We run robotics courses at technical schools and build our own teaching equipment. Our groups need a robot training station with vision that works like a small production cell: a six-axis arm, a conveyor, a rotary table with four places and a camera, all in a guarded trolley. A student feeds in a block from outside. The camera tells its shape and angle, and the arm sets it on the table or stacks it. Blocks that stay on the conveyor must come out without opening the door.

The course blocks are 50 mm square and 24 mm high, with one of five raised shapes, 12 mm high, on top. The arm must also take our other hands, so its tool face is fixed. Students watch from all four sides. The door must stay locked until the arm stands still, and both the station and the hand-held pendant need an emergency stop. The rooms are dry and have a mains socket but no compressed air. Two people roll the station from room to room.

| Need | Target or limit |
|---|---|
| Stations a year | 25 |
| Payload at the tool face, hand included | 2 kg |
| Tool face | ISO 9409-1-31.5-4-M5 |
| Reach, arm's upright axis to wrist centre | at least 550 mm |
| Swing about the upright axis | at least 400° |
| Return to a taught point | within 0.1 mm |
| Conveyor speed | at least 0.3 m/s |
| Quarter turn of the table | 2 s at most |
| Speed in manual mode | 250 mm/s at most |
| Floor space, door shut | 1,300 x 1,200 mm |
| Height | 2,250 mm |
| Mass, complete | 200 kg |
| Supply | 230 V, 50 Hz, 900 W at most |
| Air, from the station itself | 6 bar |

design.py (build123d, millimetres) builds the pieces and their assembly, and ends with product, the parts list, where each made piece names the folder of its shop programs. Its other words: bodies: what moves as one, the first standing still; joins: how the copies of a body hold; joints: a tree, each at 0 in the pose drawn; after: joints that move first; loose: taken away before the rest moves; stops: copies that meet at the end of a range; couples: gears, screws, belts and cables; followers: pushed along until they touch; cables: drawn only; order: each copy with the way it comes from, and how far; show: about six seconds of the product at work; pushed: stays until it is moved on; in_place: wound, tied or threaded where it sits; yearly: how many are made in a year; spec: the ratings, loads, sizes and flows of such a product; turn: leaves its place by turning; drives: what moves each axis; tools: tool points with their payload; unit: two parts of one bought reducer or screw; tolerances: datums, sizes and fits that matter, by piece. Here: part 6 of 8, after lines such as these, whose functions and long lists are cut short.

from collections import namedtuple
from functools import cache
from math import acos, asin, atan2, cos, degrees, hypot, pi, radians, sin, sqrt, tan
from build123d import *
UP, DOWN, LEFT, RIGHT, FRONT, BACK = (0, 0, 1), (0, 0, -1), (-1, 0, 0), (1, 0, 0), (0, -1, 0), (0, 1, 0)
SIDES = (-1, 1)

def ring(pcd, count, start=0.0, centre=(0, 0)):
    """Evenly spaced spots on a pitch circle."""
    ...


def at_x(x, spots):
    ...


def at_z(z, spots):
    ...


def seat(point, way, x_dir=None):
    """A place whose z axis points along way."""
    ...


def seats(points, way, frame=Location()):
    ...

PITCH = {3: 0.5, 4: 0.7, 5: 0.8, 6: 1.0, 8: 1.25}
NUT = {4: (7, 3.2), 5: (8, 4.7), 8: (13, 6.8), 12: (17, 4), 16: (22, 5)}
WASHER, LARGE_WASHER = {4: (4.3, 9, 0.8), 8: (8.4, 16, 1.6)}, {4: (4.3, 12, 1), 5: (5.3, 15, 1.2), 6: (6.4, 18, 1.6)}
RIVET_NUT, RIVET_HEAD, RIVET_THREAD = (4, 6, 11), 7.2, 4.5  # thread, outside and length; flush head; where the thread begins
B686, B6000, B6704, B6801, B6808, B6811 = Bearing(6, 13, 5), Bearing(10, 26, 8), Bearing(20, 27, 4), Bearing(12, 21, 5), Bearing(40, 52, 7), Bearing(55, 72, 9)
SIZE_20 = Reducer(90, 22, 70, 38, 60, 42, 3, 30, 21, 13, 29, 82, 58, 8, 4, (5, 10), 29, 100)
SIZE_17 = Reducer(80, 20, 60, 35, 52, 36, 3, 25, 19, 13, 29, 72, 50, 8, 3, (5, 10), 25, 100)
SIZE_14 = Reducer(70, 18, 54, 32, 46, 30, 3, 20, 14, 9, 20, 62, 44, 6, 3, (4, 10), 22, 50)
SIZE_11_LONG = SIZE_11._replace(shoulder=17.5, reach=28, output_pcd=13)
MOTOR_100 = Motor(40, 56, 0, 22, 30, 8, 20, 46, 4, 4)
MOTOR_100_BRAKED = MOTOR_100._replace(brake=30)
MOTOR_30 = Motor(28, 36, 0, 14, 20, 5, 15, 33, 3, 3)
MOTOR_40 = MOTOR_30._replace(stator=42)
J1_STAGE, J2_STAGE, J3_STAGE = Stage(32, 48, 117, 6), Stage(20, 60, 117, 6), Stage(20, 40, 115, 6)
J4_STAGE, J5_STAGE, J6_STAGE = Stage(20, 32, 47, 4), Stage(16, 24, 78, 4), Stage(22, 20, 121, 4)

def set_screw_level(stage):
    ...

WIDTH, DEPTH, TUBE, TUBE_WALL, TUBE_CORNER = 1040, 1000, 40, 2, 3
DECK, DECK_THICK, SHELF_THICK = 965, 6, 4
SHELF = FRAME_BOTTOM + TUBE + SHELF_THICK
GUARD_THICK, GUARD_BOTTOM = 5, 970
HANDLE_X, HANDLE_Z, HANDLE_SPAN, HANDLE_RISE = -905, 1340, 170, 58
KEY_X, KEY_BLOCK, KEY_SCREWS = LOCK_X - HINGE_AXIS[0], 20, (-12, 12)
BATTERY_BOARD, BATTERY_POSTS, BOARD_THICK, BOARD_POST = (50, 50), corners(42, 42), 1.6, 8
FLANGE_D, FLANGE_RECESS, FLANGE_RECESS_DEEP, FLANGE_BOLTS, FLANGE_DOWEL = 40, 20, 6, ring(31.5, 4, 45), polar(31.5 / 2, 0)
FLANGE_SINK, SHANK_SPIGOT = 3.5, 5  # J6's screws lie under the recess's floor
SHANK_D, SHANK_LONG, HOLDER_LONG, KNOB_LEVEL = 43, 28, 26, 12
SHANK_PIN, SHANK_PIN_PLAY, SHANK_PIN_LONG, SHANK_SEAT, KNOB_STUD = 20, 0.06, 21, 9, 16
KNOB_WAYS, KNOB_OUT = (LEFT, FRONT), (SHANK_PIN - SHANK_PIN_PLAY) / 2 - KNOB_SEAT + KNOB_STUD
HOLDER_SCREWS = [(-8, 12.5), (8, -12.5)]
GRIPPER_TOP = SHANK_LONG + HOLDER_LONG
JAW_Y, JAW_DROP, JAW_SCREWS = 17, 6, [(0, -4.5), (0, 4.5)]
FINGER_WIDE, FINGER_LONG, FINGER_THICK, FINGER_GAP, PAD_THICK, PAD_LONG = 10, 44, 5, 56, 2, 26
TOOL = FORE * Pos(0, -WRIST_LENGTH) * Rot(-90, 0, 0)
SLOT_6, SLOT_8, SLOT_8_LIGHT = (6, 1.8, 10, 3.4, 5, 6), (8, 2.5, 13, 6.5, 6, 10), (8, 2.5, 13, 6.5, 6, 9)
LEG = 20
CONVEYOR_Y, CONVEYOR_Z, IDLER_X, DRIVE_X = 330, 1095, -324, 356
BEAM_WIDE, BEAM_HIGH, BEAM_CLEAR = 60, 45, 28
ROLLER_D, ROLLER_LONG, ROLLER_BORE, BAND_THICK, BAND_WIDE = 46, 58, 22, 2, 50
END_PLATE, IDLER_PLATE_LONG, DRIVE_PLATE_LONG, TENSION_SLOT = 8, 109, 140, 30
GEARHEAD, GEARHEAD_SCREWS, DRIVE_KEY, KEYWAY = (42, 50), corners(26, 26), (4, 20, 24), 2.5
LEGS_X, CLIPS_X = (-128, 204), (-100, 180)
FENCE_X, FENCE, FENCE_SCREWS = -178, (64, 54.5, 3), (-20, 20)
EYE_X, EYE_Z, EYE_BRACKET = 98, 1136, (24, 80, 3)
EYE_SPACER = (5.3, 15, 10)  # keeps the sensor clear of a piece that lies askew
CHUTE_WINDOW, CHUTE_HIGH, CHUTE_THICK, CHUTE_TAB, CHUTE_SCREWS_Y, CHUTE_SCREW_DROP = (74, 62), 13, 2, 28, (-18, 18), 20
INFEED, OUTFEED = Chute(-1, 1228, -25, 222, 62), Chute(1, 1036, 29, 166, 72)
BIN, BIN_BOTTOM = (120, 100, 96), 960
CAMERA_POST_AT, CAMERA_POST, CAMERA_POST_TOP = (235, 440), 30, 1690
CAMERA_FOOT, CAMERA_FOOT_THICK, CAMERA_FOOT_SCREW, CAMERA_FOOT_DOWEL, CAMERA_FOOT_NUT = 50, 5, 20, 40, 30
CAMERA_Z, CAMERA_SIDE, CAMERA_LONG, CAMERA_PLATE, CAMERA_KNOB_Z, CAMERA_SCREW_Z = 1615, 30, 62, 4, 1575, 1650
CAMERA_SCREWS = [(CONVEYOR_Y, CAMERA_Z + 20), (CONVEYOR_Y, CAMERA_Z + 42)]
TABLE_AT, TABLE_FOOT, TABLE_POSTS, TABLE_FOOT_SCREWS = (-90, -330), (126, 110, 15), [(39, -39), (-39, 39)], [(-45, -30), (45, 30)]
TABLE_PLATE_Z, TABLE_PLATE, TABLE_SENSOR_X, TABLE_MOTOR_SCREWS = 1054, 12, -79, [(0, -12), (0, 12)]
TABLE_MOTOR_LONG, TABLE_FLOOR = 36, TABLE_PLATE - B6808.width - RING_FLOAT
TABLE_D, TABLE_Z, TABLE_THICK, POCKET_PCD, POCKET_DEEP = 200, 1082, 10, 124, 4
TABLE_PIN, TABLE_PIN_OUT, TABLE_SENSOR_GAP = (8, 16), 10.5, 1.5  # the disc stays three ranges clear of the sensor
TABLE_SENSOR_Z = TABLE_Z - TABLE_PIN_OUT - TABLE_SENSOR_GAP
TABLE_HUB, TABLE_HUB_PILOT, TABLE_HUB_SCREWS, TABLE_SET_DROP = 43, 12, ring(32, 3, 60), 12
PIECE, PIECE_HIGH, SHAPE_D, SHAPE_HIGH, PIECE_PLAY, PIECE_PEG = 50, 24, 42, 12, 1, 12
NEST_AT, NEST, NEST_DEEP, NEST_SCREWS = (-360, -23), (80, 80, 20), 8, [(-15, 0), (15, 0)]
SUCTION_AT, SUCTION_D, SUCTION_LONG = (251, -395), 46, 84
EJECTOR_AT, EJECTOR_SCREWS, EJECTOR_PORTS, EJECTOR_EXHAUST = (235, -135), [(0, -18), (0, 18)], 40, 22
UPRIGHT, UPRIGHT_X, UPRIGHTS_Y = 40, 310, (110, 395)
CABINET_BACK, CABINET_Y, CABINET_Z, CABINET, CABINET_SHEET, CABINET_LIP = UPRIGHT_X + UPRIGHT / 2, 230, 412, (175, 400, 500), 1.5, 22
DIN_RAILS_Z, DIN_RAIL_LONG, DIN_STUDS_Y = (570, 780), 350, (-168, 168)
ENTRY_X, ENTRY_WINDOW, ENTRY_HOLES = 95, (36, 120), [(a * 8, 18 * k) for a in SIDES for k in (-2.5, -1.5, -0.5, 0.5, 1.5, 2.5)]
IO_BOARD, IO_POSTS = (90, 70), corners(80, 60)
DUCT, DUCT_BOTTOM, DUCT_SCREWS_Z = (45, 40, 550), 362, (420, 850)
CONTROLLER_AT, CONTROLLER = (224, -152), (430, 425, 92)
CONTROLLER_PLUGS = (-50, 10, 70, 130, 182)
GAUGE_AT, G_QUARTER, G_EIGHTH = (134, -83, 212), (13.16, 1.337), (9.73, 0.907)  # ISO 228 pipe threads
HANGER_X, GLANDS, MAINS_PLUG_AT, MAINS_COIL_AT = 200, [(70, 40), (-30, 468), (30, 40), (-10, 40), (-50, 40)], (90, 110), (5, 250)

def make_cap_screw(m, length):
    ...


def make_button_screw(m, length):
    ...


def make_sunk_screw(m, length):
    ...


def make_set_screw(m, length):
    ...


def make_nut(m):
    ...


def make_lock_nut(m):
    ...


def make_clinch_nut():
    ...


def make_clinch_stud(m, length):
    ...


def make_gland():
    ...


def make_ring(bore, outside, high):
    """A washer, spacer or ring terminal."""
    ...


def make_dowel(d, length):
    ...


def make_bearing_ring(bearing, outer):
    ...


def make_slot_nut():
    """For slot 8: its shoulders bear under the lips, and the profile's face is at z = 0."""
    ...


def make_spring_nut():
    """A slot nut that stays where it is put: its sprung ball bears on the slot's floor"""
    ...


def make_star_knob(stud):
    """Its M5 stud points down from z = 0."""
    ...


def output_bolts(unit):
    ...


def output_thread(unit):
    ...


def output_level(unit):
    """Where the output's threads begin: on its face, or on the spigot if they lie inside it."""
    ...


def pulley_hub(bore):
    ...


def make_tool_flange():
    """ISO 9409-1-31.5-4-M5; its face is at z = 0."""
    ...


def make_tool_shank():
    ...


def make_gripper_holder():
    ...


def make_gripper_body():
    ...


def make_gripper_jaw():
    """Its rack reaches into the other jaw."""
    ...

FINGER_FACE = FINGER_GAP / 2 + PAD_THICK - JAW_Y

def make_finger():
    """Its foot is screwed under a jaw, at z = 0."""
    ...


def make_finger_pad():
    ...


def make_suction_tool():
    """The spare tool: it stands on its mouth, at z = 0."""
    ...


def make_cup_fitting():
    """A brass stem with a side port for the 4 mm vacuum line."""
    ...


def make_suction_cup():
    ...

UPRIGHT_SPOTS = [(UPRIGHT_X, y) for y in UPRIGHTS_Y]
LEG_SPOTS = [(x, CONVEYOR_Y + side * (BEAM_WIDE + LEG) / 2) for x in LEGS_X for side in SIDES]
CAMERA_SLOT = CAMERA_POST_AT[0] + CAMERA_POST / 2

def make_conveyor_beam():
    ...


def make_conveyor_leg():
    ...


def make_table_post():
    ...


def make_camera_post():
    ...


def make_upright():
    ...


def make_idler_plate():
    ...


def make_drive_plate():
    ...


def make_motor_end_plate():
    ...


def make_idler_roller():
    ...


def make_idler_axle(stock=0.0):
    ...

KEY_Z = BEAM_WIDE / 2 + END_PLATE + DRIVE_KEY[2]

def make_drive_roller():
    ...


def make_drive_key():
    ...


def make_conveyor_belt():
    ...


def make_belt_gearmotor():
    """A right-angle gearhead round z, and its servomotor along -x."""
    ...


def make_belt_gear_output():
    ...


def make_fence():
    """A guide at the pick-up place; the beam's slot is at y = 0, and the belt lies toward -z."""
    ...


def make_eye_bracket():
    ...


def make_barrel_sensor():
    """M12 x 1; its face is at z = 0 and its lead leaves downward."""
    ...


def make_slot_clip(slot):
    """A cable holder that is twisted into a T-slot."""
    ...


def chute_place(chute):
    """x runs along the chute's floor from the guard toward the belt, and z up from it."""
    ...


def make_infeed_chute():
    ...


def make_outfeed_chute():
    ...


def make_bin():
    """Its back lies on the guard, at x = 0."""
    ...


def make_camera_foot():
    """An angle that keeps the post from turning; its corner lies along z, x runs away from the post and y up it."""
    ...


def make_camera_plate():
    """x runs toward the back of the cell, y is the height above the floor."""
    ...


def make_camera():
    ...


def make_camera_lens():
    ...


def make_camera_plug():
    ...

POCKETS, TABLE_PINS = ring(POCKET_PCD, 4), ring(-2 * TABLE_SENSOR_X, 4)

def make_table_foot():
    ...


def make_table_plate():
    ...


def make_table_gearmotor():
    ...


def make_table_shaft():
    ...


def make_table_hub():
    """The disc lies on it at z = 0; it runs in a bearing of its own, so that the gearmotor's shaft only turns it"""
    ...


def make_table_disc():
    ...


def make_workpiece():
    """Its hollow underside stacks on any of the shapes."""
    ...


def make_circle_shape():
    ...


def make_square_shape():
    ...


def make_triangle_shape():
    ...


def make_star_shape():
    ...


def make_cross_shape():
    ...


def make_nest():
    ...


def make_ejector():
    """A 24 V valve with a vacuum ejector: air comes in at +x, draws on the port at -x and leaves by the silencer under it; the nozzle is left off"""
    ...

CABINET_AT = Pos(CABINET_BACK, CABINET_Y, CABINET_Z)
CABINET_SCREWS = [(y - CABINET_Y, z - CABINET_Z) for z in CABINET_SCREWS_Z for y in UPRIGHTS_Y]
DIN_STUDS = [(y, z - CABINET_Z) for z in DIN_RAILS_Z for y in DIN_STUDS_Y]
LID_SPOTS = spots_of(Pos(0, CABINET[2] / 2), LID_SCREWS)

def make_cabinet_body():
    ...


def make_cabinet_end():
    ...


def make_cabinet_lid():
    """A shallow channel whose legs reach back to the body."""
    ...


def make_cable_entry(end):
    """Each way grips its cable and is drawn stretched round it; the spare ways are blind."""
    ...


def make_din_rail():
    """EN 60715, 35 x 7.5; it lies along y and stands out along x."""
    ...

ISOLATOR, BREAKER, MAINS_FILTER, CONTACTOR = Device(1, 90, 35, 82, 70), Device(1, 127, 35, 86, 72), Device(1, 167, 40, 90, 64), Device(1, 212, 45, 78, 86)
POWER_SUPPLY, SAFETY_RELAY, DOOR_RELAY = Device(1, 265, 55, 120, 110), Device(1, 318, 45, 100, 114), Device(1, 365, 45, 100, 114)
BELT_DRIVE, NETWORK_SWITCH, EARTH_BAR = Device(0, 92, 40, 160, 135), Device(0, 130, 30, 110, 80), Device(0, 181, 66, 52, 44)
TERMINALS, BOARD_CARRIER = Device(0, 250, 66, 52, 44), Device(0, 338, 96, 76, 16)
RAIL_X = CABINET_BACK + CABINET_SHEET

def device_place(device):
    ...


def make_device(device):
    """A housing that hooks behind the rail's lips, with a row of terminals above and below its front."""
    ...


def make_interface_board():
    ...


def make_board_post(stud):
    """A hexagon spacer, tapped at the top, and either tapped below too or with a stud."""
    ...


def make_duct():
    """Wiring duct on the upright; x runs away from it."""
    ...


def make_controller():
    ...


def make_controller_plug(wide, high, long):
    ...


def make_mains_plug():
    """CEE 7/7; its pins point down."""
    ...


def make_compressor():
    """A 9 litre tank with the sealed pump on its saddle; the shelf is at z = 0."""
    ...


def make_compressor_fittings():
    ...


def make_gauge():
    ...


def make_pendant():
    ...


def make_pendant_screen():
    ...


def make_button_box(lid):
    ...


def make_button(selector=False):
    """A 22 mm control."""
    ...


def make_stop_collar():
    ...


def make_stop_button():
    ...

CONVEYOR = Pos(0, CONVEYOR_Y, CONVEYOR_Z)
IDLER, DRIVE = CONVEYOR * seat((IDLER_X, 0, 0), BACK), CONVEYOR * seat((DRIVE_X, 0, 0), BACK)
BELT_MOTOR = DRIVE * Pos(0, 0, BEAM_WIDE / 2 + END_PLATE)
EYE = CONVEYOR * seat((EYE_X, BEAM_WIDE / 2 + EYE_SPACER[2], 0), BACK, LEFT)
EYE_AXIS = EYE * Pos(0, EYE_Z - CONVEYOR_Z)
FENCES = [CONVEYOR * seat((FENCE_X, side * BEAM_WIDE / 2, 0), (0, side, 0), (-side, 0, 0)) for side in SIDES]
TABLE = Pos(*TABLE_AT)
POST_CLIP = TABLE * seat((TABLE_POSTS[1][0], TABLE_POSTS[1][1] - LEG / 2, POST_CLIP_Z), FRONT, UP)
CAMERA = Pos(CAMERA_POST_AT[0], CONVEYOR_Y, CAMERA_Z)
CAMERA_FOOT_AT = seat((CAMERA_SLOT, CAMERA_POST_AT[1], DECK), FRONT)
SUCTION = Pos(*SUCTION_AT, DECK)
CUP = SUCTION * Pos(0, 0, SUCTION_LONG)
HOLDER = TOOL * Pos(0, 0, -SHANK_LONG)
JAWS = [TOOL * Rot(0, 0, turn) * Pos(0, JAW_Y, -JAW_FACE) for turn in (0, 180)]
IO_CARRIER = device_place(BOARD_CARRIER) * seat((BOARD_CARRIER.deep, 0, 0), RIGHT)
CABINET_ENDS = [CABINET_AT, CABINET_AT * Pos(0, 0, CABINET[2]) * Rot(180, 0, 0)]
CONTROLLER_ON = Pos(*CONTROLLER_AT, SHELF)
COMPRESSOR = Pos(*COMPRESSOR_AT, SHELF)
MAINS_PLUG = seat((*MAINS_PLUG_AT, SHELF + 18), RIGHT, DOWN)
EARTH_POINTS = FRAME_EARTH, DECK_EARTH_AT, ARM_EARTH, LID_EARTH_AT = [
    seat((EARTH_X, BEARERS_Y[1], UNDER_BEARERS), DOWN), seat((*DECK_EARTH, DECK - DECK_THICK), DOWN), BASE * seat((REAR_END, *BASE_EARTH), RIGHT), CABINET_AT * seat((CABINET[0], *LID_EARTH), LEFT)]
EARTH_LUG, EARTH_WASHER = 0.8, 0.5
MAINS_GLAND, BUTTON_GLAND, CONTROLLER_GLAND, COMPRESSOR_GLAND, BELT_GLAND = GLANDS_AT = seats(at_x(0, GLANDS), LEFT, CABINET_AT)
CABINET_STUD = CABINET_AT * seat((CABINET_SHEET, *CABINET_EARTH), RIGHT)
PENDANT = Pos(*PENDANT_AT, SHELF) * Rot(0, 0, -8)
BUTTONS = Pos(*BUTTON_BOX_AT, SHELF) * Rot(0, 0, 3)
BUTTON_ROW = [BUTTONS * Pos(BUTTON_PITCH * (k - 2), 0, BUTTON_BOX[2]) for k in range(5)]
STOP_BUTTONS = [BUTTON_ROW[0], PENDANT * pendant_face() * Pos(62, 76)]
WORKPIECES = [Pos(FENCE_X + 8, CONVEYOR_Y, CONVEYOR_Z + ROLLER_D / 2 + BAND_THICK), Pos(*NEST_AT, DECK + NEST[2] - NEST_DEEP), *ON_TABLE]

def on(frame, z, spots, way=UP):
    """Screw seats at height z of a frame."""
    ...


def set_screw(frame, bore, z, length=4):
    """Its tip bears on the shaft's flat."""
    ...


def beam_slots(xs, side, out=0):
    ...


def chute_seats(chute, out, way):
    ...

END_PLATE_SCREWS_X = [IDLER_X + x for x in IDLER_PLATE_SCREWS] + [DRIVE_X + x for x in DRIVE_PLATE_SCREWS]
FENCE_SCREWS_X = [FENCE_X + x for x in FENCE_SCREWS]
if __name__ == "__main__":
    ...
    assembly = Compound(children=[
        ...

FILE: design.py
        # Flange and gripper
        TOOL * make_tool_flange(),  # Tool flange-1
        *[at * make_cap_screw(3, 8) for at in on(TOOL, FLANGE_RECESS_DEEP + FLANGE_SINK, output_bolts(SIZE_11_LONG), DOWN)],  # J6 output screw
        TOOL * Pos(*FLANGE_DOWEL, -5) * make_dowel(5, 10),  # Dowel 5-4
        TOOL * make_tool_shank(),  # Tool shank-1
        *[at * make_cap_screw(5, 16) for at in on(TOOL, -SHANK_SEAT, FLANGE_BOLTS, DOWN)],  # Tool shank screw
        HOLDER * make_gripper_holder(),  # Gripper holder-1
        *[at * make_cap_screw(3, 12) for at in on(HOLDER, 5 - HOLDER_LONG, HOLDER_SCREWS)],  # Holder screw
        *[HOLDER * seat((x * KNOB_OUT, y * KNOB_OUT, -KNOB_LEVEL), (x, y, 0)) * make_star_knob(KNOB_STUD) for x, y, _ in KNOB_WAYS],  # Star knob
        TOOL * Pos(0, 0, -GRIPPER_TOP) * make_gripper_body(),  # Gripper body-1
        JAWS[0] * Pos(0, 0, JAW_DROP) * make_gripper_jaw(),  # Gripper jaw-1
        JAWS[0] * make_finger(),  # Finger-1
        *[at * make_cap_screw(3, 12) for at in on(JAWS[0], -5, JAW_SCREWS, DOWN)],  # Finger screw
        JAWS[0] * seat((0, FINGER_FACE, PAD_LONG / 2 - FINGER_LONG), FRONT) * make_finger_pad(),  # Finger pad-1
        JAWS[1] * Pos(0, 0, JAW_DROP) * make_gripper_jaw(),  # Gripper jaw-2
        JAWS[1] * make_finger(),  # Finger-2
        *[at * make_cap_screw(3, 12) for at in on(JAWS[1], -5, JAW_SCREWS, DOWN)],  # Finger screw
        JAWS[1] * seat((0, FINGER_FACE, PAD_LONG / 2 - FINGER_LONG), FRONT) * make_finger_pad(),  # Finger pad-2
        SUCTION * make_suction_tool(),  # Suction tool-1
        SUCTION * seat((SUCTION_D / 2, 0, KNOB_LEVEL), RIGHT) * make_star_knob(20),  # Suction knob-1
        CUP * make_cup_fitting(),  # Cup fitting-1
        CUP * make_suction_cup(),  # Suction cup-1
        Pos(*EJECTOR_AT, DECK) * make_ejector(),  # Ejector-1
        *[at * make_cap_screw(4, 10) for at in on(Pos(*EJECTOR_AT, DECK), 4, EJECTOR_SCREWS)],  # Ejector screw
        # Conveyor
        CONVEYOR * seat((IDLER_X + BEAM_CLEAR, 0, 0), RIGHT) * make_conveyor_beam(),  # Conveyor beam-1
        *[Pos(*spot, DECK) * make_conveyor_leg() for spot in LEG_SPOTS],  # Conveyor leg
        *[at * make_cap_screw(5, 16) for at in seats(at_z(DECK - DECK_THICK, LEG_SPOTS), DOWN)],  # Leg foot screw
        *[at * make_slot_nut() for at in beam_slots(sorted([*END_PLATE_SCREWS_X, *LEGS_X, *FENCE_SCREWS_X]), -1)],  # Slot nut
        *[at * make_slot_nut() for at in beam_slots(sorted([*END_PLATE_SCREWS_X, *LEGS_X, *FENCE_SCREWS_X, EYE_X]), 1)],  # Slot nut
        *[at * make_ring(*LARGE_WASHER[5]) for side in SIDES for at in beam_slots(LEGS_X, side, LEG)],  # Leg washer
        *[at * make_cap_screw(5, 30) for side in SIDES for at in beam_slots(LEGS_X, side, LEG + LARGE_WASHER[5][2])],  # Leg screw
        *[at * make_idler_plate() for side in SIDES for at in beam_slots([IDLER_X], side)],  # Idler plate
        beam_slots([DRIVE_X], -1)[0] * make_drive_plate(),  # Drive plate-1
        beam_slots([DRIVE_X], 1)[0] * make_motor_end_plate(),  # Motor end plate-1
        *[at * make_button_screw(5, 16) for side in SIDES for at in beam_slots(END_PLATE_SCREWS_X, side, END_PLATE)],  # End plate screw
        IDLER * make_idler_axle(),  # Idler axle-1
        *[at * make_button_screw(5, 16) for side in SIDES for at in beam_slots([IDLER_X], side, END_PLATE)],  # End plate screw
        IDLER * make_idler_roller(),  # Idler roller-1
        IDLER * Pos(0, 0, -ROLLER_LONG / 2) * make_bearing_ring(B6000, False),  # Idler bearing inner ring-1
        IDLER * Pos(0, 0, -ROLLER_LONG / 2) * make_bearing_ring(B6000, True),  # Idler bearing outer ring-1
        IDLER * Pos(0, 0, ROLLER_LONG / 2 - B6000.width) * make_bearing_ring(B6000, False),  # Idler bearing inner ring-2
        IDLER * Pos(0, 0, ROLLER_LONG / 2 - B6000.width) * make_bearing_ring(B6000, True),  # Idler bearing outer ring-2
        DRIVE * make_drive_roller(),  # Drive roller-1
        DRIVE * Pos(0, 0, -BEAM_WIDE / 2 - B6801.width) * make_bearing_ring(B6801, False),  # Drive bearing inner ring-1
        DRIVE * Pos(0, 0, -BEAM_WIDE / 2 - B6801.width) * make_bearing_ring(B6801, True),  # Drive bearing outer ring-1
        DRIVE * Pos(0, 0, BEAM_WIDE / 2) * make_bearing_ring(B6801, False),  # Drive bearing inner ring-2
        DRIVE * Pos(0, 0, BEAM_WIDE / 2) * make_bearing_ring(B6801, True),  # Drive bearing outer ring-2
        DRIVE * seat((B6801.bore / 2 - KEYWAY, 0, KEY_Z), RIGHT) * make_drive_key(),  # Drive key-1
        BELT_MOTOR * make_belt_gearmotor(),  # Belt gearmotor-1
        BELT_MOTOR * make_belt_gear_output(),  # Belt gear output-1
        *[at * make_cap_screw(4, 45) for at in on(BELT_MOTOR, GEARHEAD[1] - 11, GEARHEAD_SCREWS)],  # Gearmotor screw
        CONVEYOR * Rot(90, 0, 0) * make_conveyor_belt(),  # Conveyor belt-1

        *[at * make_fence() for at in FENCES],  # Fence
        *[at * make_button_screw(5, 10) for side in SIDES for at in beam_slots(FENCE_SCREWS_X, side, FENCE[2])],  # Bracket screw
        EYE * make_eye_bracket(),  # Sensor bracket-1
        EYE * Pos(0, 0, -EYE_SPACER[2]) * make_ring(*EYE_SPACER),  # Sensor spacer-1
        EYE * Pos(0, 0, EYE_BRACKET[2]) * make_button_screw(5, 20),  # Sensor bracket screw-1
        EYE_AXIS * seat((0, 0, -NUT[12][1] - 0.5), DOWN) * make_barrel_sensor(),  # Belt sensor-1
        *[EYE_AXIS * Pos(0, 0, z) * make_nut(12) for z in (-NUT[12][1], EYE_BRACKET[2])],  # Sensor nut
        *[at * make_slot_clip(SLOT_8) for at in beam_slots(CLIPS_X, -1)],  # Slot clip
        chute_place(INFEED) * make_infeed_chute(),  # Infeed chute-1
        chute_place(OUTFEED) * make_outfeed_chute(),  # Outfeed chute-1
        Pos(WIDTH / 2 + GUARD_THICK, CONVEYOR_Y, BIN_BOTTOM) * make_bin(),  # Bin-1
        *[at * make_ring(*LARGE_WASHER[4]) for at in chute_seats(INFEED, GUARD_THICK, 1)],  # Guard washer
        *[at * make_ring(*LARGE_WASHER[4]) for at in chute_seats(OUTFEED, GUARD_THICK + 2.5, 1)],  # Guard washer
        *[at * make_button_screw(4, 16) for at in chute_seats(INFEED, GUARD_THICK + LARGE_WASHER[4][2], 1)],  # Infeed screw
        *[at * make_button_screw(4, 18) for at in chute_seats(OUTFEED, GUARD_THICK + 2.5 + LARGE_WASHER[4][2], 1)],  # Outfeed screw
        *[at * make_lock_nut(4) for at in chute_seats(INFEED, -CHUTE_THICK, -1)],  # Chute nut
        *[at * make_lock_nut(4) for at in chute_seats(OUTFEED, -CHUTE_THICK, -1)],  # Chute nut
        # Camera
        Pos(*CAMERA_POST_AT, DECK) * make_camera_post(),  # Camera post-1
        seat((*CAMERA_POST_AT, DECK - DECK_THICK), DOWN) * make_button_screw(8, 20),  # Profile end screw-1
        *[seat((CAMERA_SLOT, CAMERA_POST_AT[1], z), RIGHT, UP) * make_slot_nut() for z in (CAMERA_KNOB_Z, CAMERA_SCREW_Z, DECK + CAMERA_FOOT_NUT)],  # Slot nut
        CAMERA_FOOT_AT * make_camera_foot(),  # Camera foot-1
        CAMERA_FOOT_AT * seat((CAMERA_FOOT_THICK, CAMERA_FOOT_NUT, 0), RIGHT) * make_button_screw(5, 12),  # Camera foot screw-1
        CAMERA_FOOT_AT * seat((CAMERA_FOOT_SCREW, CAMERA_FOOT_THICK, 0), BACK) * make_button_screw(5, 12),  # Camera foot screw-2
        seat((CAMERA_SLOT, 0, 0), RIGHT) * make_camera_plate(),  # Camera plate-1
        seat((CAMERA_SLOT + CAMERA_PLATE, CAMERA_POST_AT[1], CAMERA_KNOB_Z), RIGHT) * make_star_knob(12),  # Camera knob-1
        seat((CAMERA_SLOT + CAMERA_PLATE, CAMERA_POST_AT[1], CAMERA_SCREW_Z), RIGHT) * make_button_screw(5, 12),  # Camera plate screw-1
        CAMERA * make_camera(),  # Camera-1
        CAMERA * make_camera_lens(),  # Camera lens-1
        CAMERA * make_camera_plug(),  # Camera plug-1
        *[at * make_button_screw(3, 8) for at in seats(at_x(CAMERA_SLOT + CAMERA_PLATE, CAMERA_SCREWS), RIGHT)],  # Cover screw
        # Rotary table, nest and workpieces
        TABLE * Pos(0, 0, DECK) * make_table_foot(),  # Table foot-1
        *[at * make_cap_screw(5, 16) for at in on(TABLE, DECK + TABLE_FOOT[2] - 5, TABLE_FOOT_SCREWS)],  # Table foot screw
        *[at * make_table_post() for at in on(TABLE, DECK + TABLE_FOOT[2], TABLE_POSTS)],  # Table post
        *[at * make_cap_screw(5, 18) for at in on(TABLE, DECK + 7, TABLE_POSTS, DOWN)],  # Table post screw
        POST_CLIP * make_slot_clip(SLOT_6),  # Post clip-1
        TABLE * Pos(0, 0, TABLE_PLATE_Z) * make_table_plate(),  # Table plate-1
        *[at * make_sunk_screw(5, 20) for at in on(TABLE, TABLE_PLATE_Z + TABLE_PLATE, TABLE_POSTS)],  # Table plate screw
        TABLE * Pos(0, 0, TABLE_PLATE_Z) * make_table_gearmotor(),  # Table gearmotor-1
        TABLE * Pos(0, 0, TABLE_PLATE_Z) * make_table_shaft(),  # Table shaft-1
        *[at * make_sunk_screw(3, 10) for at in on(TABLE, TABLE_PLATE_Z + TABLE_FLOOR, TABLE_MOTOR_SCREWS)],  # Table motor screw
        TABLE * Pos(0, 0, TABLE_Z) * make_table_hub(),  # Table hub-1
        TABLE * Pos(0, 0, TABLE_PLATE_Z + TABLE_PLATE - B6808.width) * make_bearing_ring(B6808, False),  # Table bearing inner ring-1
        TABLE * Pos(0, 0, TABLE_PLATE_Z + TABLE_PLATE - B6808.width) * make_bearing_ring(B6808, True),  # Table bearing outer ring-1
        set_screw(TABLE, 6, TABLE_Z - TABLE_SET_DROP, 12) * make_set_screw(4, 12),  # Table set screw-1
        TABLE * Pos(0, 0, TABLE_Z) * make_table_disc(),  # Table disc-1
        *[at * make_sunk_screw(4, 16) for at in on(TABLE, TABLE_Z + TABLE_THICK, TABLE_HUB_SCREWS)],  # Table disc screw
        *[at * make_dowel(*TABLE_PIN) for at in on(TABLE, TABLE_Z - TABLE_PIN_OUT, TABLE_PINS)],  # Table pin
        TABLE * Pos(TABLE_SENSOR_X, 0, TABLE_SENSOR_Z) * make_barrel_sensor(),  # Table sensor-1
        *[TABLE * Pos(TABLE_SENSOR_X, 0, TABLE_PLATE_Z + z) * make_nut(12) for z in (-NUT[12][1], TABLE_PLATE)],  # Sensor nut
        Pos(*NEST_AT, DECK) * make_nest(),  # Nest-1
        *[at * make_cap_screw(4, 12) for at in on(Pos(*NEST_AT, DECK), NEST[2] - NEST_DEEP - 5, NEST_SCREWS)],  # Nest screw
        WORKPIECES[0] * make_workpiece(),  # Workpiece-1
        WORKPIECES[0] * Pos(0, 0, PIECE_HIGH) * make_circle_shape(),  # Circle shape-1
        WORKPIECES[1] * make_workpiece(),  # Workpiece-2
        WORKPIECES[1] * Pos(0, 0, PIECE_HIGH) * make_square_shape(),  # Square shape-1
        WORKPIECES[2] * make_workpiece(),  # Workpiece-3
        WORKPIECES[2] * Pos(0, 0, PIECE_HIGH) * make_star_shape(),  # Star shape-1
        WORKPIECES[3] * make_workpiece(),  # Workpiece-4
        WORKPIECES[3] * Pos(0, 0, PIECE_HIGH) * make_cross_shape(),  # Cross shape-1
        WORKPIECES[4] * make_workpiece(),  # Workpiece-5
        WORKPIECES[4] * Pos(0, 0, PIECE_HIGH) * make_triangle_shape(),  # Triangle shape-1
        # Cabinet
        *[Pos(*spot, SHELF) * make_upright() for spot in UPRIGHT_SPOTS],  # Upright
        *[at * make_button_screw(8, 20) for at in seats(at_z(SHELF - SHELF_THICK, UPRIGHT_SPOTS), DOWN)],  # Profile end screw
        *[at * make_button_screw(8, 20) for at in seats(at_z(DECK, UPRIGHT_SPOTS), UP)],  # Profile end screw
        *[CABINET_AT * seat(point, RIGHT, UP) * make_spring_nut() for point in at_x(0, CABINET_SCREWS)],  # Spring nut
        *[seat((UPRIGHT_X - UPRIGHT / 2, UPRIGHTS_Y[0], z), LEFT, UP) * make_spring_nut() for z in DUCT_SCREWS_Z],  # Spring nut
        CABINET_AT * make_cabinet_body(),  # Cabinet body-1
        *[at * make_cabinet_end() for at in CABINET_ENDS],  # Cabinet end
        CABINET_ENDS[0] * Pos(ENTRY_X, 0) * make_cable_entry(0),  # Cable entry-1
        CABINET_ENDS[1] * Pos(ENTRY_X, 0) * make_cable_entry(1),  # Top cable entry-1
        CABINET_AT * Pos(CABINET[0], 0) * make_cabinet_lid(),  # Cabinet lid-1
        *[at * make_clinch_nut() for at in seats(at_x(CABINET[0] - CABINET_SHEET, LID_SPOTS), LEFT, CABINET_AT)],  # Clinch nut
        *[at * make_button_screw(4, 6) for at in seats(at_x(CABINET[0] + CABINET_SHEET, LID_SPOTS), RIGHT, CABINET_AT)],  # Lid screw
        *[at * make_gland() for at in GLANDS_AT],  # Gland
        *[at * make_nut(16) for at in seats(at_x(CABINET_SHEET, GLANDS), RIGHT, CABINET_AT)],  # Gland nut
        *[at * make_clinch_stud(4, 8) for at in seats(at_x(0, DIN_STUDS), RIGHT, CABINET_AT)],  # Rail stud
        *[Pos(RAIL_X, CABINET_Y, z) * make_din_rail() for z in DIN_RAILS_Z],  # DIN rail
        *[at * make_nut(4) for at in seats(at_x(CABINET_SHEET + 1, DIN_STUDS), RIGHT, CABINET_AT)],  # Rail nut
        *[at * make_button_screw(5, 10) for at in seats(at_x(CABINET_SHEET, CABINET_SCREWS), RIGHT, CABINET_AT)],  # Bracket screw
        device_place(ISOLATOR) * make_device(ISOLATOR),  # Isolator-1
        device_place(BREAKER) * make_device(BREAKER),  # Breaker-1
        device_place(MAINS_FILTER) * make_device(MAINS_FILTER),  # Mains filter-1
        device_place(CONTACTOR) * make_device(CONTACTOR),  # Contactor-1
        device_place(POWER_SUPPLY) * make_device(POWER_SUPPLY),  # Power supply-1
        device_place(SAFETY_RELAY) * make_device(SAFETY_RELAY),  # Safety relay-1
        device_place(DOOR_RELAY) * make_device(DOOR_RELAY),  # Door relay-1
        device_place(BELT_DRIVE) * make_device(BELT_DRIVE),  # Belt drive-1
        device_place(NETWORK_SWITCH) * make_device(NETWORK_SWITCH),  # Network switch-1
        device_place(EARTH_BAR) * make_device(EARTH_BAR),  # Earth bar-1
        device_place(TERMINALS) * make_device(TERMINALS),  # Terminals-1
        device_place(BOARD_CARRIER) * make_device(BOARD_CARRIER),  # Board carrier-1
        *[at * make_board_post(True) for at in on(IO_CARRIER, 0, IO_POSTS)],  # Interface board spacer
        IO_CARRIER * Pos(0, 0, BOARD_POST) * make_interface_board(),  # Interface board-1
        *[at * make_button_screw(3, 5) for at in on(IO_CARRIER, BOARD_POST + BOARD_THICK, IO_POSTS)],  # Board screw
        Pos(UPRIGHT_X - UPRIGHT / 2, UPRIGHTS_Y[0], DUCT_BOTTOM) * Rot(0, 0, 180) * make_duct(),  # Wiring duct-1
        *[at * make_button_screw(5, 10) for at in seats([(UPRIGHT_X - UPRIGHT / 2 - 2, UPRIGHTS_Y[0], z) for z in DUCT_SCREWS_Z], LEFT)],  # Bracket screw
        *[at * make_ring(4.3, 9, EARTH_LUG) for at in EARTH_POINTS],  # Earth lug
        *[point * Pos(0, 0, EARTH_LUG) * make_ring(4.3, 8, EARTH_WASHER) for point in EARTH_POINTS],  # Earth washer
        FRAME_EARTH * Pos(0, 0, EARTH_LUG + EARTH_WASHER) * make_button_screw(4, 12),  # Frame earth screw-1
        *[point * Pos(0, 0, EARTH_LUG + EARTH_WASHER) * make_button_screw(4, 6) for point in (DECK_EARTH_AT, ARM_EARTH)],  # Earth screw
        LID_EARTH_AT * Pos(0, 0, -CABINET_SHEET) * make_clinch_stud(4, 8),  # Lid earth stud-1
        LID_EARTH_AT * Pos(0, 0, EARTH_LUG + EARTH_WASHER) * make_nut(4),  # Lid earth nut-1
        CABINET_STUD * seat((0, 0, -CABINET_SHEET), DOWN) * make_button_screw(5, 10),  # Cabinet earth stud-1
        CABINET_STUD * make_ring(5.3, 10, 0.8),  # Cabinet earth lug-1
        CABINET_STUD * Pos(0, 0, 0.8) * make_ring(5.3, 10, 0.6),  # Cabinet earth washer-1
        CABINET_STUD * Pos(0, 0, 1.4) * make_nut(5),  # Earth nut-1
        # Units on the shelf
        MAINS_PLUG * make_mains_plug(),  # Mains plug-1
        CONTROLLER_ON * make_controller(),  # Controller-1
        CONTROLLER_ON * seat((-CONTROLLER[0] / 2, -150, 50), LEFT) * make_controller_plug(60, 30, 26),  # Controller motor plug-1
        *[CONTROLLER_ON * seat((CONTROLLER[0] / 2, y, 62), RIGHT) * make_controller_plug(34, 22, 30) for y in CONTROLLER_PLUGS],  # Controller signal plug
        COMPRESSOR * make_compressor(),  # Compressor-1
        COMPRESSOR * make_compressor_fittings(),  # Regulator-1
        COMPRESSOR * seat(GAUGE_AT, FRONT) * make_gauge(),  # Tank gauge-1
        PENDANT * make_pendant(),  # Pendant-1
        PENDANT * make_pendant_screen(),  # Pendant screen-1
        BUTTONS * make_button_box(False),  # Button box base-1
        BUTTONS * make_button_box(True),  # Button box lid-1
        BUTTON_ROW[1] * make_button(),  # Power lamp-1
        BUTTON_ROW[2] * make_button(selector=True),  # Mode selector-1
        BUTTON_ROW[3] * make_button(),  # Door button-1
        BUTTON_ROW[4] * make_button(),  # Cycle button-1
        STOP_BUTTONS[0] * make_stop_collar(),  # Box stop collar-1
        STOP_BUTTONS[0] * make_stop_button(),  # Box stop button-1
        STOP_BUTTONS[1] * make_stop_collar(),  # Pendant stop collar-1
        STOP_BUTTONS[1] * make_stop_button(),  # Pendant stop button-1
    ])


def each(piece, first, last):
    return [f"{piece}-{k}" for k in range(first, last + 1)]


def put(copies, way, travel):
    return {"put": copies, "from": way, "travel": travel}


def threads(m, points, way, deep):
    """Tapped holes of a bought part, which run from points along way."""
    return [{"male": False, "d": m, "pitch": PITCH[m], "from": point, "to": Vector(point) + Vector(way) * deep} for point in points]


def fine_thread(size, male, point, way, deep):
    return {"male": male, "d": size[0], "pitch": size[1], "from": point, "to": Vector(point) + Vector(way) * deep}


def output_threads(unit):
    return threads(unit.m, at_z(output_level(unit), output_bolts(unit)), UP, output_thread(unit))


def motor_threads(motor):
    return threads(motor.m, at_z(0, ring(motor.pcd, 4, 45)), DOWN, 2 * motor.m)


def pulley_thread(stage, bore):
    return threads(3, [(pulley_hub(bore) / 2, 0, set_screw_level(stage))], LEFT, (pulley_hub(bore) - bore) / 2)


def hinge(name, on_body, moves, frame, span=None, **more):
    """A hinge about the z axis of frame."""
    return {"name": name, "type": "hinge", "on": on_body, "moves": moves, "at": frame.position, "axis": Plane(frame).z_dir, **({"range": span} if span else {}), **more}


def reduction(joint, follower, unit, sense, wave_generator, output):
    return {"follows": follower, "drive": joint, "ratio": sense * (unit.ratio + 1), "between": [wave_generator, output], "unit": True}


ARM_WHITE, DECK_GREY, CABINET_GREY, ORANGE = "#dcdee3 paint", "#aeb5c4 paint", "#c3c4bf paint", "#ff6a13 plastic"
REDUCER_20 = "strain wave reducer, size 20, 100:1, hollow shaft, with crossed roller bearing, 64 Nm continuous, 107 peak"
REDUCER_17 = "strain wave reducer, size 17, 100:1, hollow shaft, with crossed roller bearing, 51 Nm continuous, 70 peak"
REDUCER_14 = "strain wave reducer, size 14, 50:1, hollow shaft, with crossed roller bearing, 9 Nm continuous, 23 peak"
REDUCER_11 = "strain wave reducer, size 11, 50:1, short input shaft, with crossed roller bearing, 5.5 Nm continuous, 8.3 peak"
REDUCER_11_LONG = "strain wave reducer, size 11, 50:1, long input shaft, with crossed roller bearing, 5.5 Nm continuous, 8.3 peak"
SERVO_100 = "AC servomotor 200 V 100 W, 0.32 Nm, up to 6000/min, with absolute encoder"
SERVO_100_BRAKED = "AC servomotor 200 V 100 W, 0.32 Nm, up to 6000/min, with 24 V brake and absolute encoder"
SERVO_40 = "AC servomotor 200 V 40 W, 0.127 Nm, up to 6000/min, with absolute encoder"
SERVO_30_BRAKED = "AC servomotor 200 V 30 W, 0.095 Nm, up to 6000/min, with 24 V brake and absolute encoder"
BELT_SERVO = "AC servomotor 200 V 100 W with right-angle gearbox 20:1, hollow shaft 12"
TABLE_MOTOR = "DC motor 24 V 3 W with spur gearbox, 10 rpm, 0.6 Nm"
GRIPPER_UNIT = "electric parallel gripper, brushless motor 24 V 1.5 A, rack and pinion, 12 mm stroke"
CASTER_UNIT = "swivel castor 80 with total brake, plate 100 x 80"
INTERLOCK = "key-operated safety switch with guard locking, two channels, released by a solenoid 24 V 8 W"
LAMP_UNIT = "signal tower 70, four LED tiers, 24 V 4 W"
CONTROLLER_UNIT = "robot controller 230 V 500 W with six servo amplifiers, brake outputs, two-channel stop input and output, and door and mode inputs"
COMPRESSOR_UNIT = "silent compressor 230 V 180 W, 9 litres, 6 bar, with pressure switch"
PENDANT_UNIT = "teaching pendant 24 V 10 W, 6.5 inch, with emergency stop and enabling switch"
BUTTON_UNIT = "control station 24 V: emergency stop, lamp, selector and two buttons"

DOWELLED_LINKS = ["Turntable-1", "Shoulder-1", "Elbow-1", "Forearm-1", "Wrist housing-1", "Tool flange-1"]
RIVET_NUT_TUBES = 3 * ["Plate rail-1", "Plate rail-2"] + 3 * ["Plate rail-3"] + 3 * ["Arm bearer-1", "Arm bearer-2"] + ["Arm bearer-2"] + 10 * ["Hinge post-1"] + 4 * ["Catch post-1"]

product = {
    "name": "Robot training station with vision",
    "yearly": 25,
    "pieces": {
        "Catch post": {"folder": "catch_post", "material": "stainless steel 304", "finish": "brushed stainless steel"},
        "Hinge post": {"folder": "hinge_post", "material": "stainless steel 304", "finish": "brushed stainless steel"},
        "Rear post": {"folder": "rear_post", "material": "stainless steel 304", "finish": "brushed stainless steel"},
        "Side rail": {"folder": "side_rail", "material": "stainless steel 304", "finish": "brushed stainless steel"},
        "Plate rail": {"folder": "plate_rail", "material": "stainless steel 304", "finish": "brushed stainless steel"},
        "Cross rail": {"folder": "cross_rail", "material": "stainless steel 304", "finish": "brushed stainless steel"},
        "Arm bearer": {"folder": "arm_bearer", "material": "stainless steel 304", "finish": "brushed stainless steel"},
        "Guard strip": {"folder": "guard_strip", "material": "stainless steel 304", "finish": "brushed stainless steel"},
        "Caster plate": {"folder": "caster_plate", "material": "stainless steel 304", "finish": "brushed stainless steel"},
        "Post cap": {"bought": "ribbed tube plug 40 x 40", "finish": "black plastic", "material": "HDPE", "grams": 8},
        "Rivet nut": {"bought": "knurled blind rivet nut M4 x 11, flush head", "finish": "stainless steel", "material": "stainless steel 304", "threads": threads(4, [(0, 0, -RIVET_THREAD)], DOWN, RIVET_NUT[2] - RIVET_THREAD)},
        "Caster top": {"bought": CASTER_UNIT, "finish": "zinc steel", "material": "mild steel S235", "grams": 230},
        "Caster fork": {"bought": CASTER_UNIT, "finish": "zinc steel", "material": "mild steel S235", "grams": 220},
        "Caster wheel": {"bought": CASTER_UNIT, "finish": "dark grey plastic", "material": "PA6", "grams": 110},
        "Caster tyre": {"bought": CASTER_UNIT, "finish": "#7a2a1c plastic", "material": "TPU", "grams": 50},
        "Caster screw": {"bought": "ISO4762 M8x20"},
        "Caster nut": {"bought": "ISO7040 M8"},
        "Shelf": {"folder": "shelf", "material": "aluminium 5052-H32", "finish": DECK_GREY},
        "Shelf screw": {"bought": "ISO10642 M4x16"},
        "Deck": {"folder": "deck", "material": "aluminium 5052-H32", "finish": DECK_GREY},
        "Deck screw": {"bought": "ISO10642 M4x16"},
        "Large grommet": {"bought": "cable grommet 76", "finish": "black rubber", "material": "rubber EPDM", "grams": 12},
        "Small grommet": {"bought": "cable grommet 26", "finish": "black rubber", "material": "rubber EPDM", "grams": 4},
        "Cable hanger": {"bought": "cable hanger 84 x 30", "finish": "black plastic", "material": "PA6", "grams": 8},
        "Hanger screw": {"bought": "ISO7380 M4x12"},
        "Left guard": {"folder": "left_guard", "material": "PC", "finish": "clear"},
        "Right guard": {"folder": "right_guard", "material": "PC", "finish": "clear"},
        "Rear guard": {"folder": "rear_guard", "material": "PC", "finish": "clear"},
        "Guard washer": {"bought": "large washer ISO 7093, M4", "finish": "zinc steel", "material": "mild steel S235"},
        "Guard screw": {"bought": "ISO7380 M4x10"},
        "Door": {"folder": "door", "material": "PC", "finish": "clear"},
        "Hinge post leaf": {"bought": "hinge 40 x 46 with steel pin", "finish": "black plastic", "material": "PA6-GF30", "grams": 14},
        "Hinge door leaf": {"bought": "hinge 40 x 46 with steel pin", "finish": "black plastic", "material": "PA6-GF30", "grams": 7},
        "Hinge post screw": {"bought": "ISO10642 M4x16"},
        "Hinge door screw": {"bought": "ISO10642 M4x20"},
        "Hinge washer": {"bought": "ISO7089 M4"},
        "Hinge nut": {"bought": "ISO10511 M4"},
        "Handle": {"bought": "bow handle, 170 centres", "finish": "light grey paint", "material": "aluminium A380", "grams": 170, "threads": threads(6, [(side * HANDLE_SPAN / 2, 0, 0) for side in SIDES], UP, 12)},
        "Handle washer": {"bought": "large washer ISO 7093, M6", "finish": "zinc steel", "material": "mild steel S235"},
        "Handle screw": {"bought": "ISO7380 M6x20"},
        "Strike": {"folder": "strike", "material": "mild steel S235", "finish": "zinc steel"},
        "Strike screw": {"bought": "ISO7380 M4x12"},
        "Catch": {"bought": "magnetic catch 40 N", "finish": "black plastic", "material": "PA6", "grams": 20},
        "Catch screw": {"bought": "ISO7380 M4x12"},
        "Interlock spacer": {"folder": "interlock_spacer", "material": "aluminium 6061-T6", "finish": "anodised aluminium"},
        "Interlock switch": {"bought": INTERLOCK, "finish": "#2b2f36 plastic", "material": "PA6-GF30 V0", "grams": 150},
        "Interlock head": {"bought": INTERLOCK, "finish": "#c01820 plastic", "material": "PA6-GF30 V0", "grams": 50},
        "Interlock screw": {"bought": "ISO4762 M4x50"},
        "Lock bracket": {"folder": "lock_bracket", "material": "stainless steel 304", "finish": "brushed stainless steel"},
        "Lock bracket screw": {"bought": "ISO7380 M4x16"},
        "Key foot": {"bought": "interlock key with foot", "finish": "black plastic", "material": "PA6-GF30", "grams": 30, "threads": threads(4, [(0, y, 0) for y in KEY_SCREWS], UP, 12)},
        "Key": {"bought": "interlock key with foot", "finish": "stainless steel", "material": "stainless steel 304", "grams": 10},
        "Key screw": {"bought": "one-way security screw M4 x 16", "finish": "stainless steel", "material": "stainless steel 304", "threads": [{"male": True, "d": 4, "pitch": PITCH[4], "from": [0, 0, 0], "to": [0, 0, -16]}]},
        "Lamp bracket": {"folder": "lamp_bracket", "material": "stainless steel 304", "finish": "brushed stainless steel"},
        "Lamp bracket screw": {"bought": "ISO7380 M4x16"},
        "Lamp stem": {"bought": LAMP_UNIT, "finish": "black plastic", "material": "PC", "grams": 170},
        "Red lamp": {"bought": LAMP_UNIT, "finish": "#b5121f plastic", "material": "PC", "grams": 60},
        "Green lamp": {"bought": LAMP_UNIT, "finish": "#0a7a55 plastic", "material": "PC", "grams": 60},
        "Yellow lamp": {"bought": LAMP_UNIT, "finish": "#f0b400 plastic", "material": "PC", "grams": 60},
        "Blue lamp": {"bought": LAMP_UNIT, "finish": "#142a9a plastic", "material": "PC", "grams": 60},
        "Lamp cap": {"bought": LAMP_UNIT, "finish": "black plastic", "material": "PC", "grams": 15},
        "Lamp screw": {"bought": "ISO7380 M4x10"},
        "Base": {"folder": "base", "material": "aluminium A356", "finish": ARM_WHITE},
        "Deck dowel": {"bought": "ISO2338 5x10"},
        "Base hatch": {"folder": "base_hatch", "material": "aluminium 5052-H32", "finish": ARM_WHITE},
        "Hatch screw": {"bought": "ISO10642 M3x8"},
        "Blanking screw": {"bought": "ISO7380 M3x6"},
        "Base bolt": {"bought": "ISO4762 M8x75"},
        "Base sleeve": {"bought": "spacer sleeve 8.4 x 16 x 40", "finish": "stainless steel", "material": "stainless steel 304"},
        "Base washer": {"bought": "ISO7089 M8"},
        "Base nut": {"bought": "ISO7040 M8"},
        "Base cap": {"folder": "base_cap", "material": "aluminium 6061-T6", "finish": ARM_WHITE},
        "Base cap screw": {"bought": "ISO4762 M5x14"},
        "Stop pin": {"bought": "hardened and ground dowel pin ISO 8734, 6 m6 x 16", "finish": "steel", "material": "bearing steel 100Cr6"},
        "Stop ring": {"folder": "stop_ring", "material": "structural steel S355", "finish": "blackened steel"},
        "Output dowel 5": {"bought": "ISO2338 5x10"},
        "Output dowel 4": {"bought": "ISO2338 4x10"},
        "Output dowel 3": {"bought": "ISO2338 3x8"},
        "Size 20 flexspline": {"bought": REDUCER_20, "finish": "steel", "material": "alloy steel 42CrMo4", "grams": 359},
        "Size 20 output bearing": {"bought": REDUCER_20, "finish": "blackened steel", "material": "bearing steel 100Cr6", "grams": 317},
        "Size 20 output seal": {"bought": REDUCER_20, "finish": "black rubber", "material": "rubber NBR", "grams": 1},
        "Size 20 circular spline": {"bought": REDUCER_20, "finish": "steel", "material": "ductile iron", "grams": 483, "threads": output_threads(SIZE_20)},
        "Size 20 wave generator": {"bought": REDUCER_20, "finish": "steel", "material": "steel C45"},
        "Size 20 flange screw": {"bought": "ISO4762 M4x30"},
        "J1 motor stator": {"bought": SERVO_100, "finish": "black paint", "material": "electrical steel M270-35A", "grams": 290, "threads": motor_threads(MOTOR_100)},
        "J1 motor rotor": {"bought": SERVO_100, "finish": "steel", "material": "steel C45", "grams": 70},
        "J1 motor encoder": {"bought": SERVO_100, "finish": "#a01c1c plastic", "material": "PBT-GF30", "grams": 50},
        "Large motor plate": {"folder": "large_motor_plate", "material": "mild steel S235", "finish": "zinc steel"},
        "Large motor screw": {"bought": "ISO10642 M4x10"},
        "Large plate screw": {"bought": "ISO4762 M4x12"},
        "Pulley 32 x 8": {"bought": "timing pulley 3GT, 32 teeth, bore 8, flanged", "finish": "anodised aluminium", "material": "aluminium 6061-T6", "threads": pulley_thread(J1_STAGE, MOTOR_100.shaft)},
        "Set screw": {"bought": "ISO4026 M3x4"},
        "Pulley 48 x 30": {"bought": "timing pulley 3GT, 48 teeth, bore 30", "finish": "anodised aluminium", "material": "aluminium 6061-T6", "threads": pulley_thread(J1_STAGE, SIZE_20.shaft)},
        "J1 belt": {"bought": "timing belt 351-3GT-6", "finish": "black rubber", "material": "rubber CR"},
        "J1 motor cover": {"folder": "j1_motor_cover", "material": "PA12", "finish": "#2e3038 paint"},
        "Cover screw": {"bought": "ISO7380 M3x8"},
        "Battery cover": {"folder": "battery_cover", "material": "aluminium 5052-H32", "finish": ARM_WHITE},
        "Battery board spacer": {"bought": "hexagon spacer M3 x 8, tapped through", "finish": "brass", "material": "brass C360", "threads": threads(3, [(0, 0, 0)], UP, BOARD_POST)},
        "Battery board": {"folder": "battery_board", "material": "FR4", "finish": "green plastic"},
        "Board screw": {"bought": "ISO7380 M3x5"},
        "Machine socket": {"bought": "keyed panel socket, 48 poles, 5 A 250 V", "finish": "aluminium", "material": "aluminium A380", "grams": 90},
        "Socket screw": {"bought": "ISO7380 M3x10"},
        "Machine plug": {"bought": "keyed latching plug of the machine cable, 48 poles", "finish": "grey plastic", "material": "PA6 V0", "grams": 140},
        "Air inlet": {"bought": "push-in bulkhead block, 4 x 4 mm, square", "finish": "black plastic", "material": "PBT-GF30", "grams": 12},
        "Turntable": {"folder": "turntable", "material": "aluminium 6061-T6", "finish": "anodised aluminium"},
        "J1 output screw": {"bought": "ISO4762 M4x18"},
        "Dowel 5": {"bought": "ISO2338 5x10"},
        "Shoulder": {"folder": "shoulder", "material": "aluminium A356", "finish": ARM_WHITE},
        "Shoulder screw": {"bought": "ISO4762 M5x18"},
        "Neck cover": {"folder": "neck_cover", "material": "aluminium 5052-H32", "finish": ARM_WHITE},
        "Short cover screw": {"bought": "ISO7380 M3x6"},
        "Upper arm": {"folder": "upper_arm", "material": "aluminium A356", "finish": ARM_WHITE},
        "J2 output screw": {"bought": "ISO4762 M4x16"},
        "J2 motor stator": {"bought": SERVO_100_BRAKED, "finish": "black paint", "material": "electrical steel M270-35A", "grams": 290, "threads": motor_threads(MOTOR_100_BRAKED)},
        "J2 motor rotor": {"bought": SERVO_100_BRAKED, "finish": "steel", "material": "steel C45", "grams": 80},
        "J2 motor brake": {"bought": SERVO_100_BRAKED, "finish": "blackened steel", "material": "mild steel S235", "grams": 170},
        "J2 motor encoder": {"bought": SERVO_100_BRAKED, "finish": "#a01c1c plastic", "material": "PBT-GF30", "grams": 50},
        "Pulley 20 x 8": {"bought": "timing pulley 3GT, 20 teeth, bore 8, flanged", "finish": "anodised aluminium", "material": "aluminium 6061-T6", "threads": pulley_thread(J2_STAGE, MOTOR_100_BRAKED.shaft)},
        "Pulley 60 x 30": {"bought": "timing pulley 3GT, 60 teeth, bore 30", "finish": "anodised aluminium", "material": "aluminium 6061-T6", "threads": pulley_thread(J2_STAGE, SIZE_20.shaft)},
        "J2 belt": {"bought": "timing belt 351-3GT-6", "finish": "black rubber", "material": "rubber CR"},
        "Size 17 flexspline": {"bought": REDUCER_17, "finish": "steel", "material": "alloy steel 42CrMo4", "grams": 260},
        "Size 17 output bearing": {"bought": REDUCER_17, "finish": "blackened steel", "material": "bearing steel 100Cr6", "grams": 230},
        "Size 17 output seal": {"bought": REDUCER_17, "finish": "black rubber", "material": "rubber NBR", "grams": 1},
        "Size 17 circular spline": {"bought": REDUCER_17, "finish": "steel", "material": "ductile iron", "grams": 350, "threads": output_threads(SIZE_17)},
        "Size 17 wave generator": {"bought": REDUCER_17, "finish": "steel", "material": "steel C45"},
        "J3 flange screw": {"bought": "ISO4762 M3x25"},
        "J3 output screw": {"bought": "ISO4762 M3x14"},
        "J3 motor stator": {"bought": SERVO_100_BRAKED, "finish": "black paint", "material": "electrical steel M270-35A", "grams": 290, "threads": motor_threads(MOTOR_100_BRAKED)},
        "J3 motor rotor": {"bought": SERVO_100_BRAKED, "finish": "steel", "material": "steel C45", "grams": 80},
        "J3 motor brake": {"bought": SERVO_100_BRAKED, "finish": "blackened steel", "material": "mild steel S235", "grams": 170},
        "J3 motor encoder": {"bought": SERVO_100_BRAKED, "finish": "#a01c1c plastic", "material": "PBT-GF30", "grams": 50},
        "Pulley 40 x 25": {"bought": "timing pulley 3GT, 40 teeth, bore 25", "finish": "anodised aluminium", "material": "aluminium 6061-T6", "threads": pulley_thread(J3_STAGE, SIZE_17.shaft)},
        "J3 belt": {"bought": "timing belt 345-3GT-6", "finish": "black rubber", "material": "rubber CR"},

        "Fork bearing inner ring": {"bought": "sealed ball bearing 6811-2RS", "finish": "steel", "material": "bearing steel 100Cr6", "grams": 34.0},
        "Fork bearing outer ring": {"bought": "sealed ball bearing 6811-2RS", "finish": "steel", "material": "bearing steel 100Cr6", "grams": 51.0},
        "Trunnion": {"folder": "trunnion", "material": "steel C45", "finish": "blackened steel"},
        "Trunnion screw": {"bought": "ISO4762 M3x14"},
        "Upper arm cheek": {"folder": "arm_cheek", "material": "aluminium A356", "finish": ARM_WHITE},
        "Cheek screw": {"bought": "ISO4762 M5x16"},
        "Loom clip": {"bought": "cable clip, 21 mm", "finish": "black plastic", "material": "PA6", "grams": 3},
        "Loom clip screw": {"bought": "ISO7380 M4x8"},
        "Upper arm cover": {"folder": "arm_cover", "material": "aluminium 5052-H32", "finish": ARM_WHITE},
        "Cable clip": {"bought": "cable saddle, 5 mm", "finish": "dark grey plastic", "material": "PA6", "grams": 2},
        "Clip screw": {"bought": "ISO7380 M3x10"},
        "Elbow": {"folder": "elbow", "material": "aluminium A356", "finish": ARM_WHITE},
        "Size 14 flexspline": {"bought": REDUCER_14, "finish": "steel", "material": "alloy steel 42CrMo4", "grams": 182},
        "Size 14 output bearing": {"bought": REDUCER_14, "finish": "blackened steel", "material": "bearing steel 100Cr6", "grams": 161},
        "Size 14 output seal": {"bought": REDUCER_14, "finish": "black rubber", "material": "rubber NBR", "grams": 1},
        "Size 14 circular spline": {"bought": REDUCER_14, "finish": "steel", "material": "ductile iron", "grams": 245, "threads": output_threads(SIZE_14)},
        "Size 14 wave generator": {"bought": REDUCER_14, "finish": "steel", "material": "steel C45"},
        "J4 flange screw": {"bought": "ISO4762 M3x25"},
        "J4 output screw": {"bought": "ISO4762 M3x14"},
        "J4 motor stator": {"bought": SERVO_40, "finish": "black paint", "material": "electrical steel M270-35A", "grams": 130, "threads": motor_threads(MOTOR_40)},
        "J4 motor rotor": {"bought": SERVO_40, "finish": "steel", "material": "steel C45", "grams": 32},
        "J4 motor encoder": {"bought": SERVO_40, "finish": "#a01c1c plastic", "material": "PBT-GF30", "grams": 20},
        "30 W motor stator": {"bought": SERVO_30_BRAKED, "finish": "black paint", "material": "electrical steel M270-35A", "grams": 105, "threads": motor_threads(MOTOR_30)},
        "30 W motor rotor": {"bought": SERVO_30_BRAKED, "finish": "steel", "material": "steel C45", "grams": 28},
        "30 W motor brake": {"bought": SERVO_30_BRAKED, "finish": "blackened steel", "material": "mild steel S235", "grams": 55},
        "30 W motor encoder": {"bought": SERVO_30_BRAKED, "finish": "#a01c1c plastic", "material": "PBT-GF30", "grams": 20},
        "J4 motor plate": {"folder": "j4_motor_plate", "material": "mild steel S235", "finish": "zinc steel"},
        "Small motor screw": {"bought": "ISO10642 M3x8"},
        "Small plate screw": {"bought": "ISO4762 M3x8"},
        "Pulley 20 x 5": {"bought": "timing pulley 3GT, 20 teeth, bore 5, flanged", "finish": "anodised aluminium", "material": "aluminium 6061-T6", "threads": pulley_thread(J4_STAGE, MOTOR_40.shaft)},
        "Pulley 32 x 20": {"bought": "timing pulley 3GT, 32 teeth, bore 20", "finish": "anodised aluminium", "material": "aluminium 6061-T6", "threads": pulley_thread(J4_STAGE, SIZE_14.shaft)},
        "J4 belt": {"bought": "timing belt 141-3GT-4", "finish": "black rubber", "material": "rubber CR"},
        "Elbow cover": {"folder": "elbow_cover", "material": "PA12", "finish": ARM_WHITE},
        "Insert": {"bought": "INSERT M3x6"},
        "Elbow cover screw": {"bought": "ISO10642 M3x10"},
        "Forearm": {"folder": "forearm", "material": "aluminium A356", "finish": ARM_WHITE},
        "Nose plug": {"bought": "rubber blanking plug for a 6.5 hole", "finish": "white rubber", "material": "rubber EPDM"},
        "J5 flexspline": {"bought": REDUCER_11, "finish": "steel", "material": "alloy steel 42CrMo4", "grams": 70},
        "J5 output bearing": {"bought": REDUCER_11, "finish": "blackened steel", "material": "bearing steel 100Cr6", "grams": 62},
        "J5 output seal": {"bought": REDUCER_11, "finish": "black rubber", "material": "rubber NBR", "grams": 1},
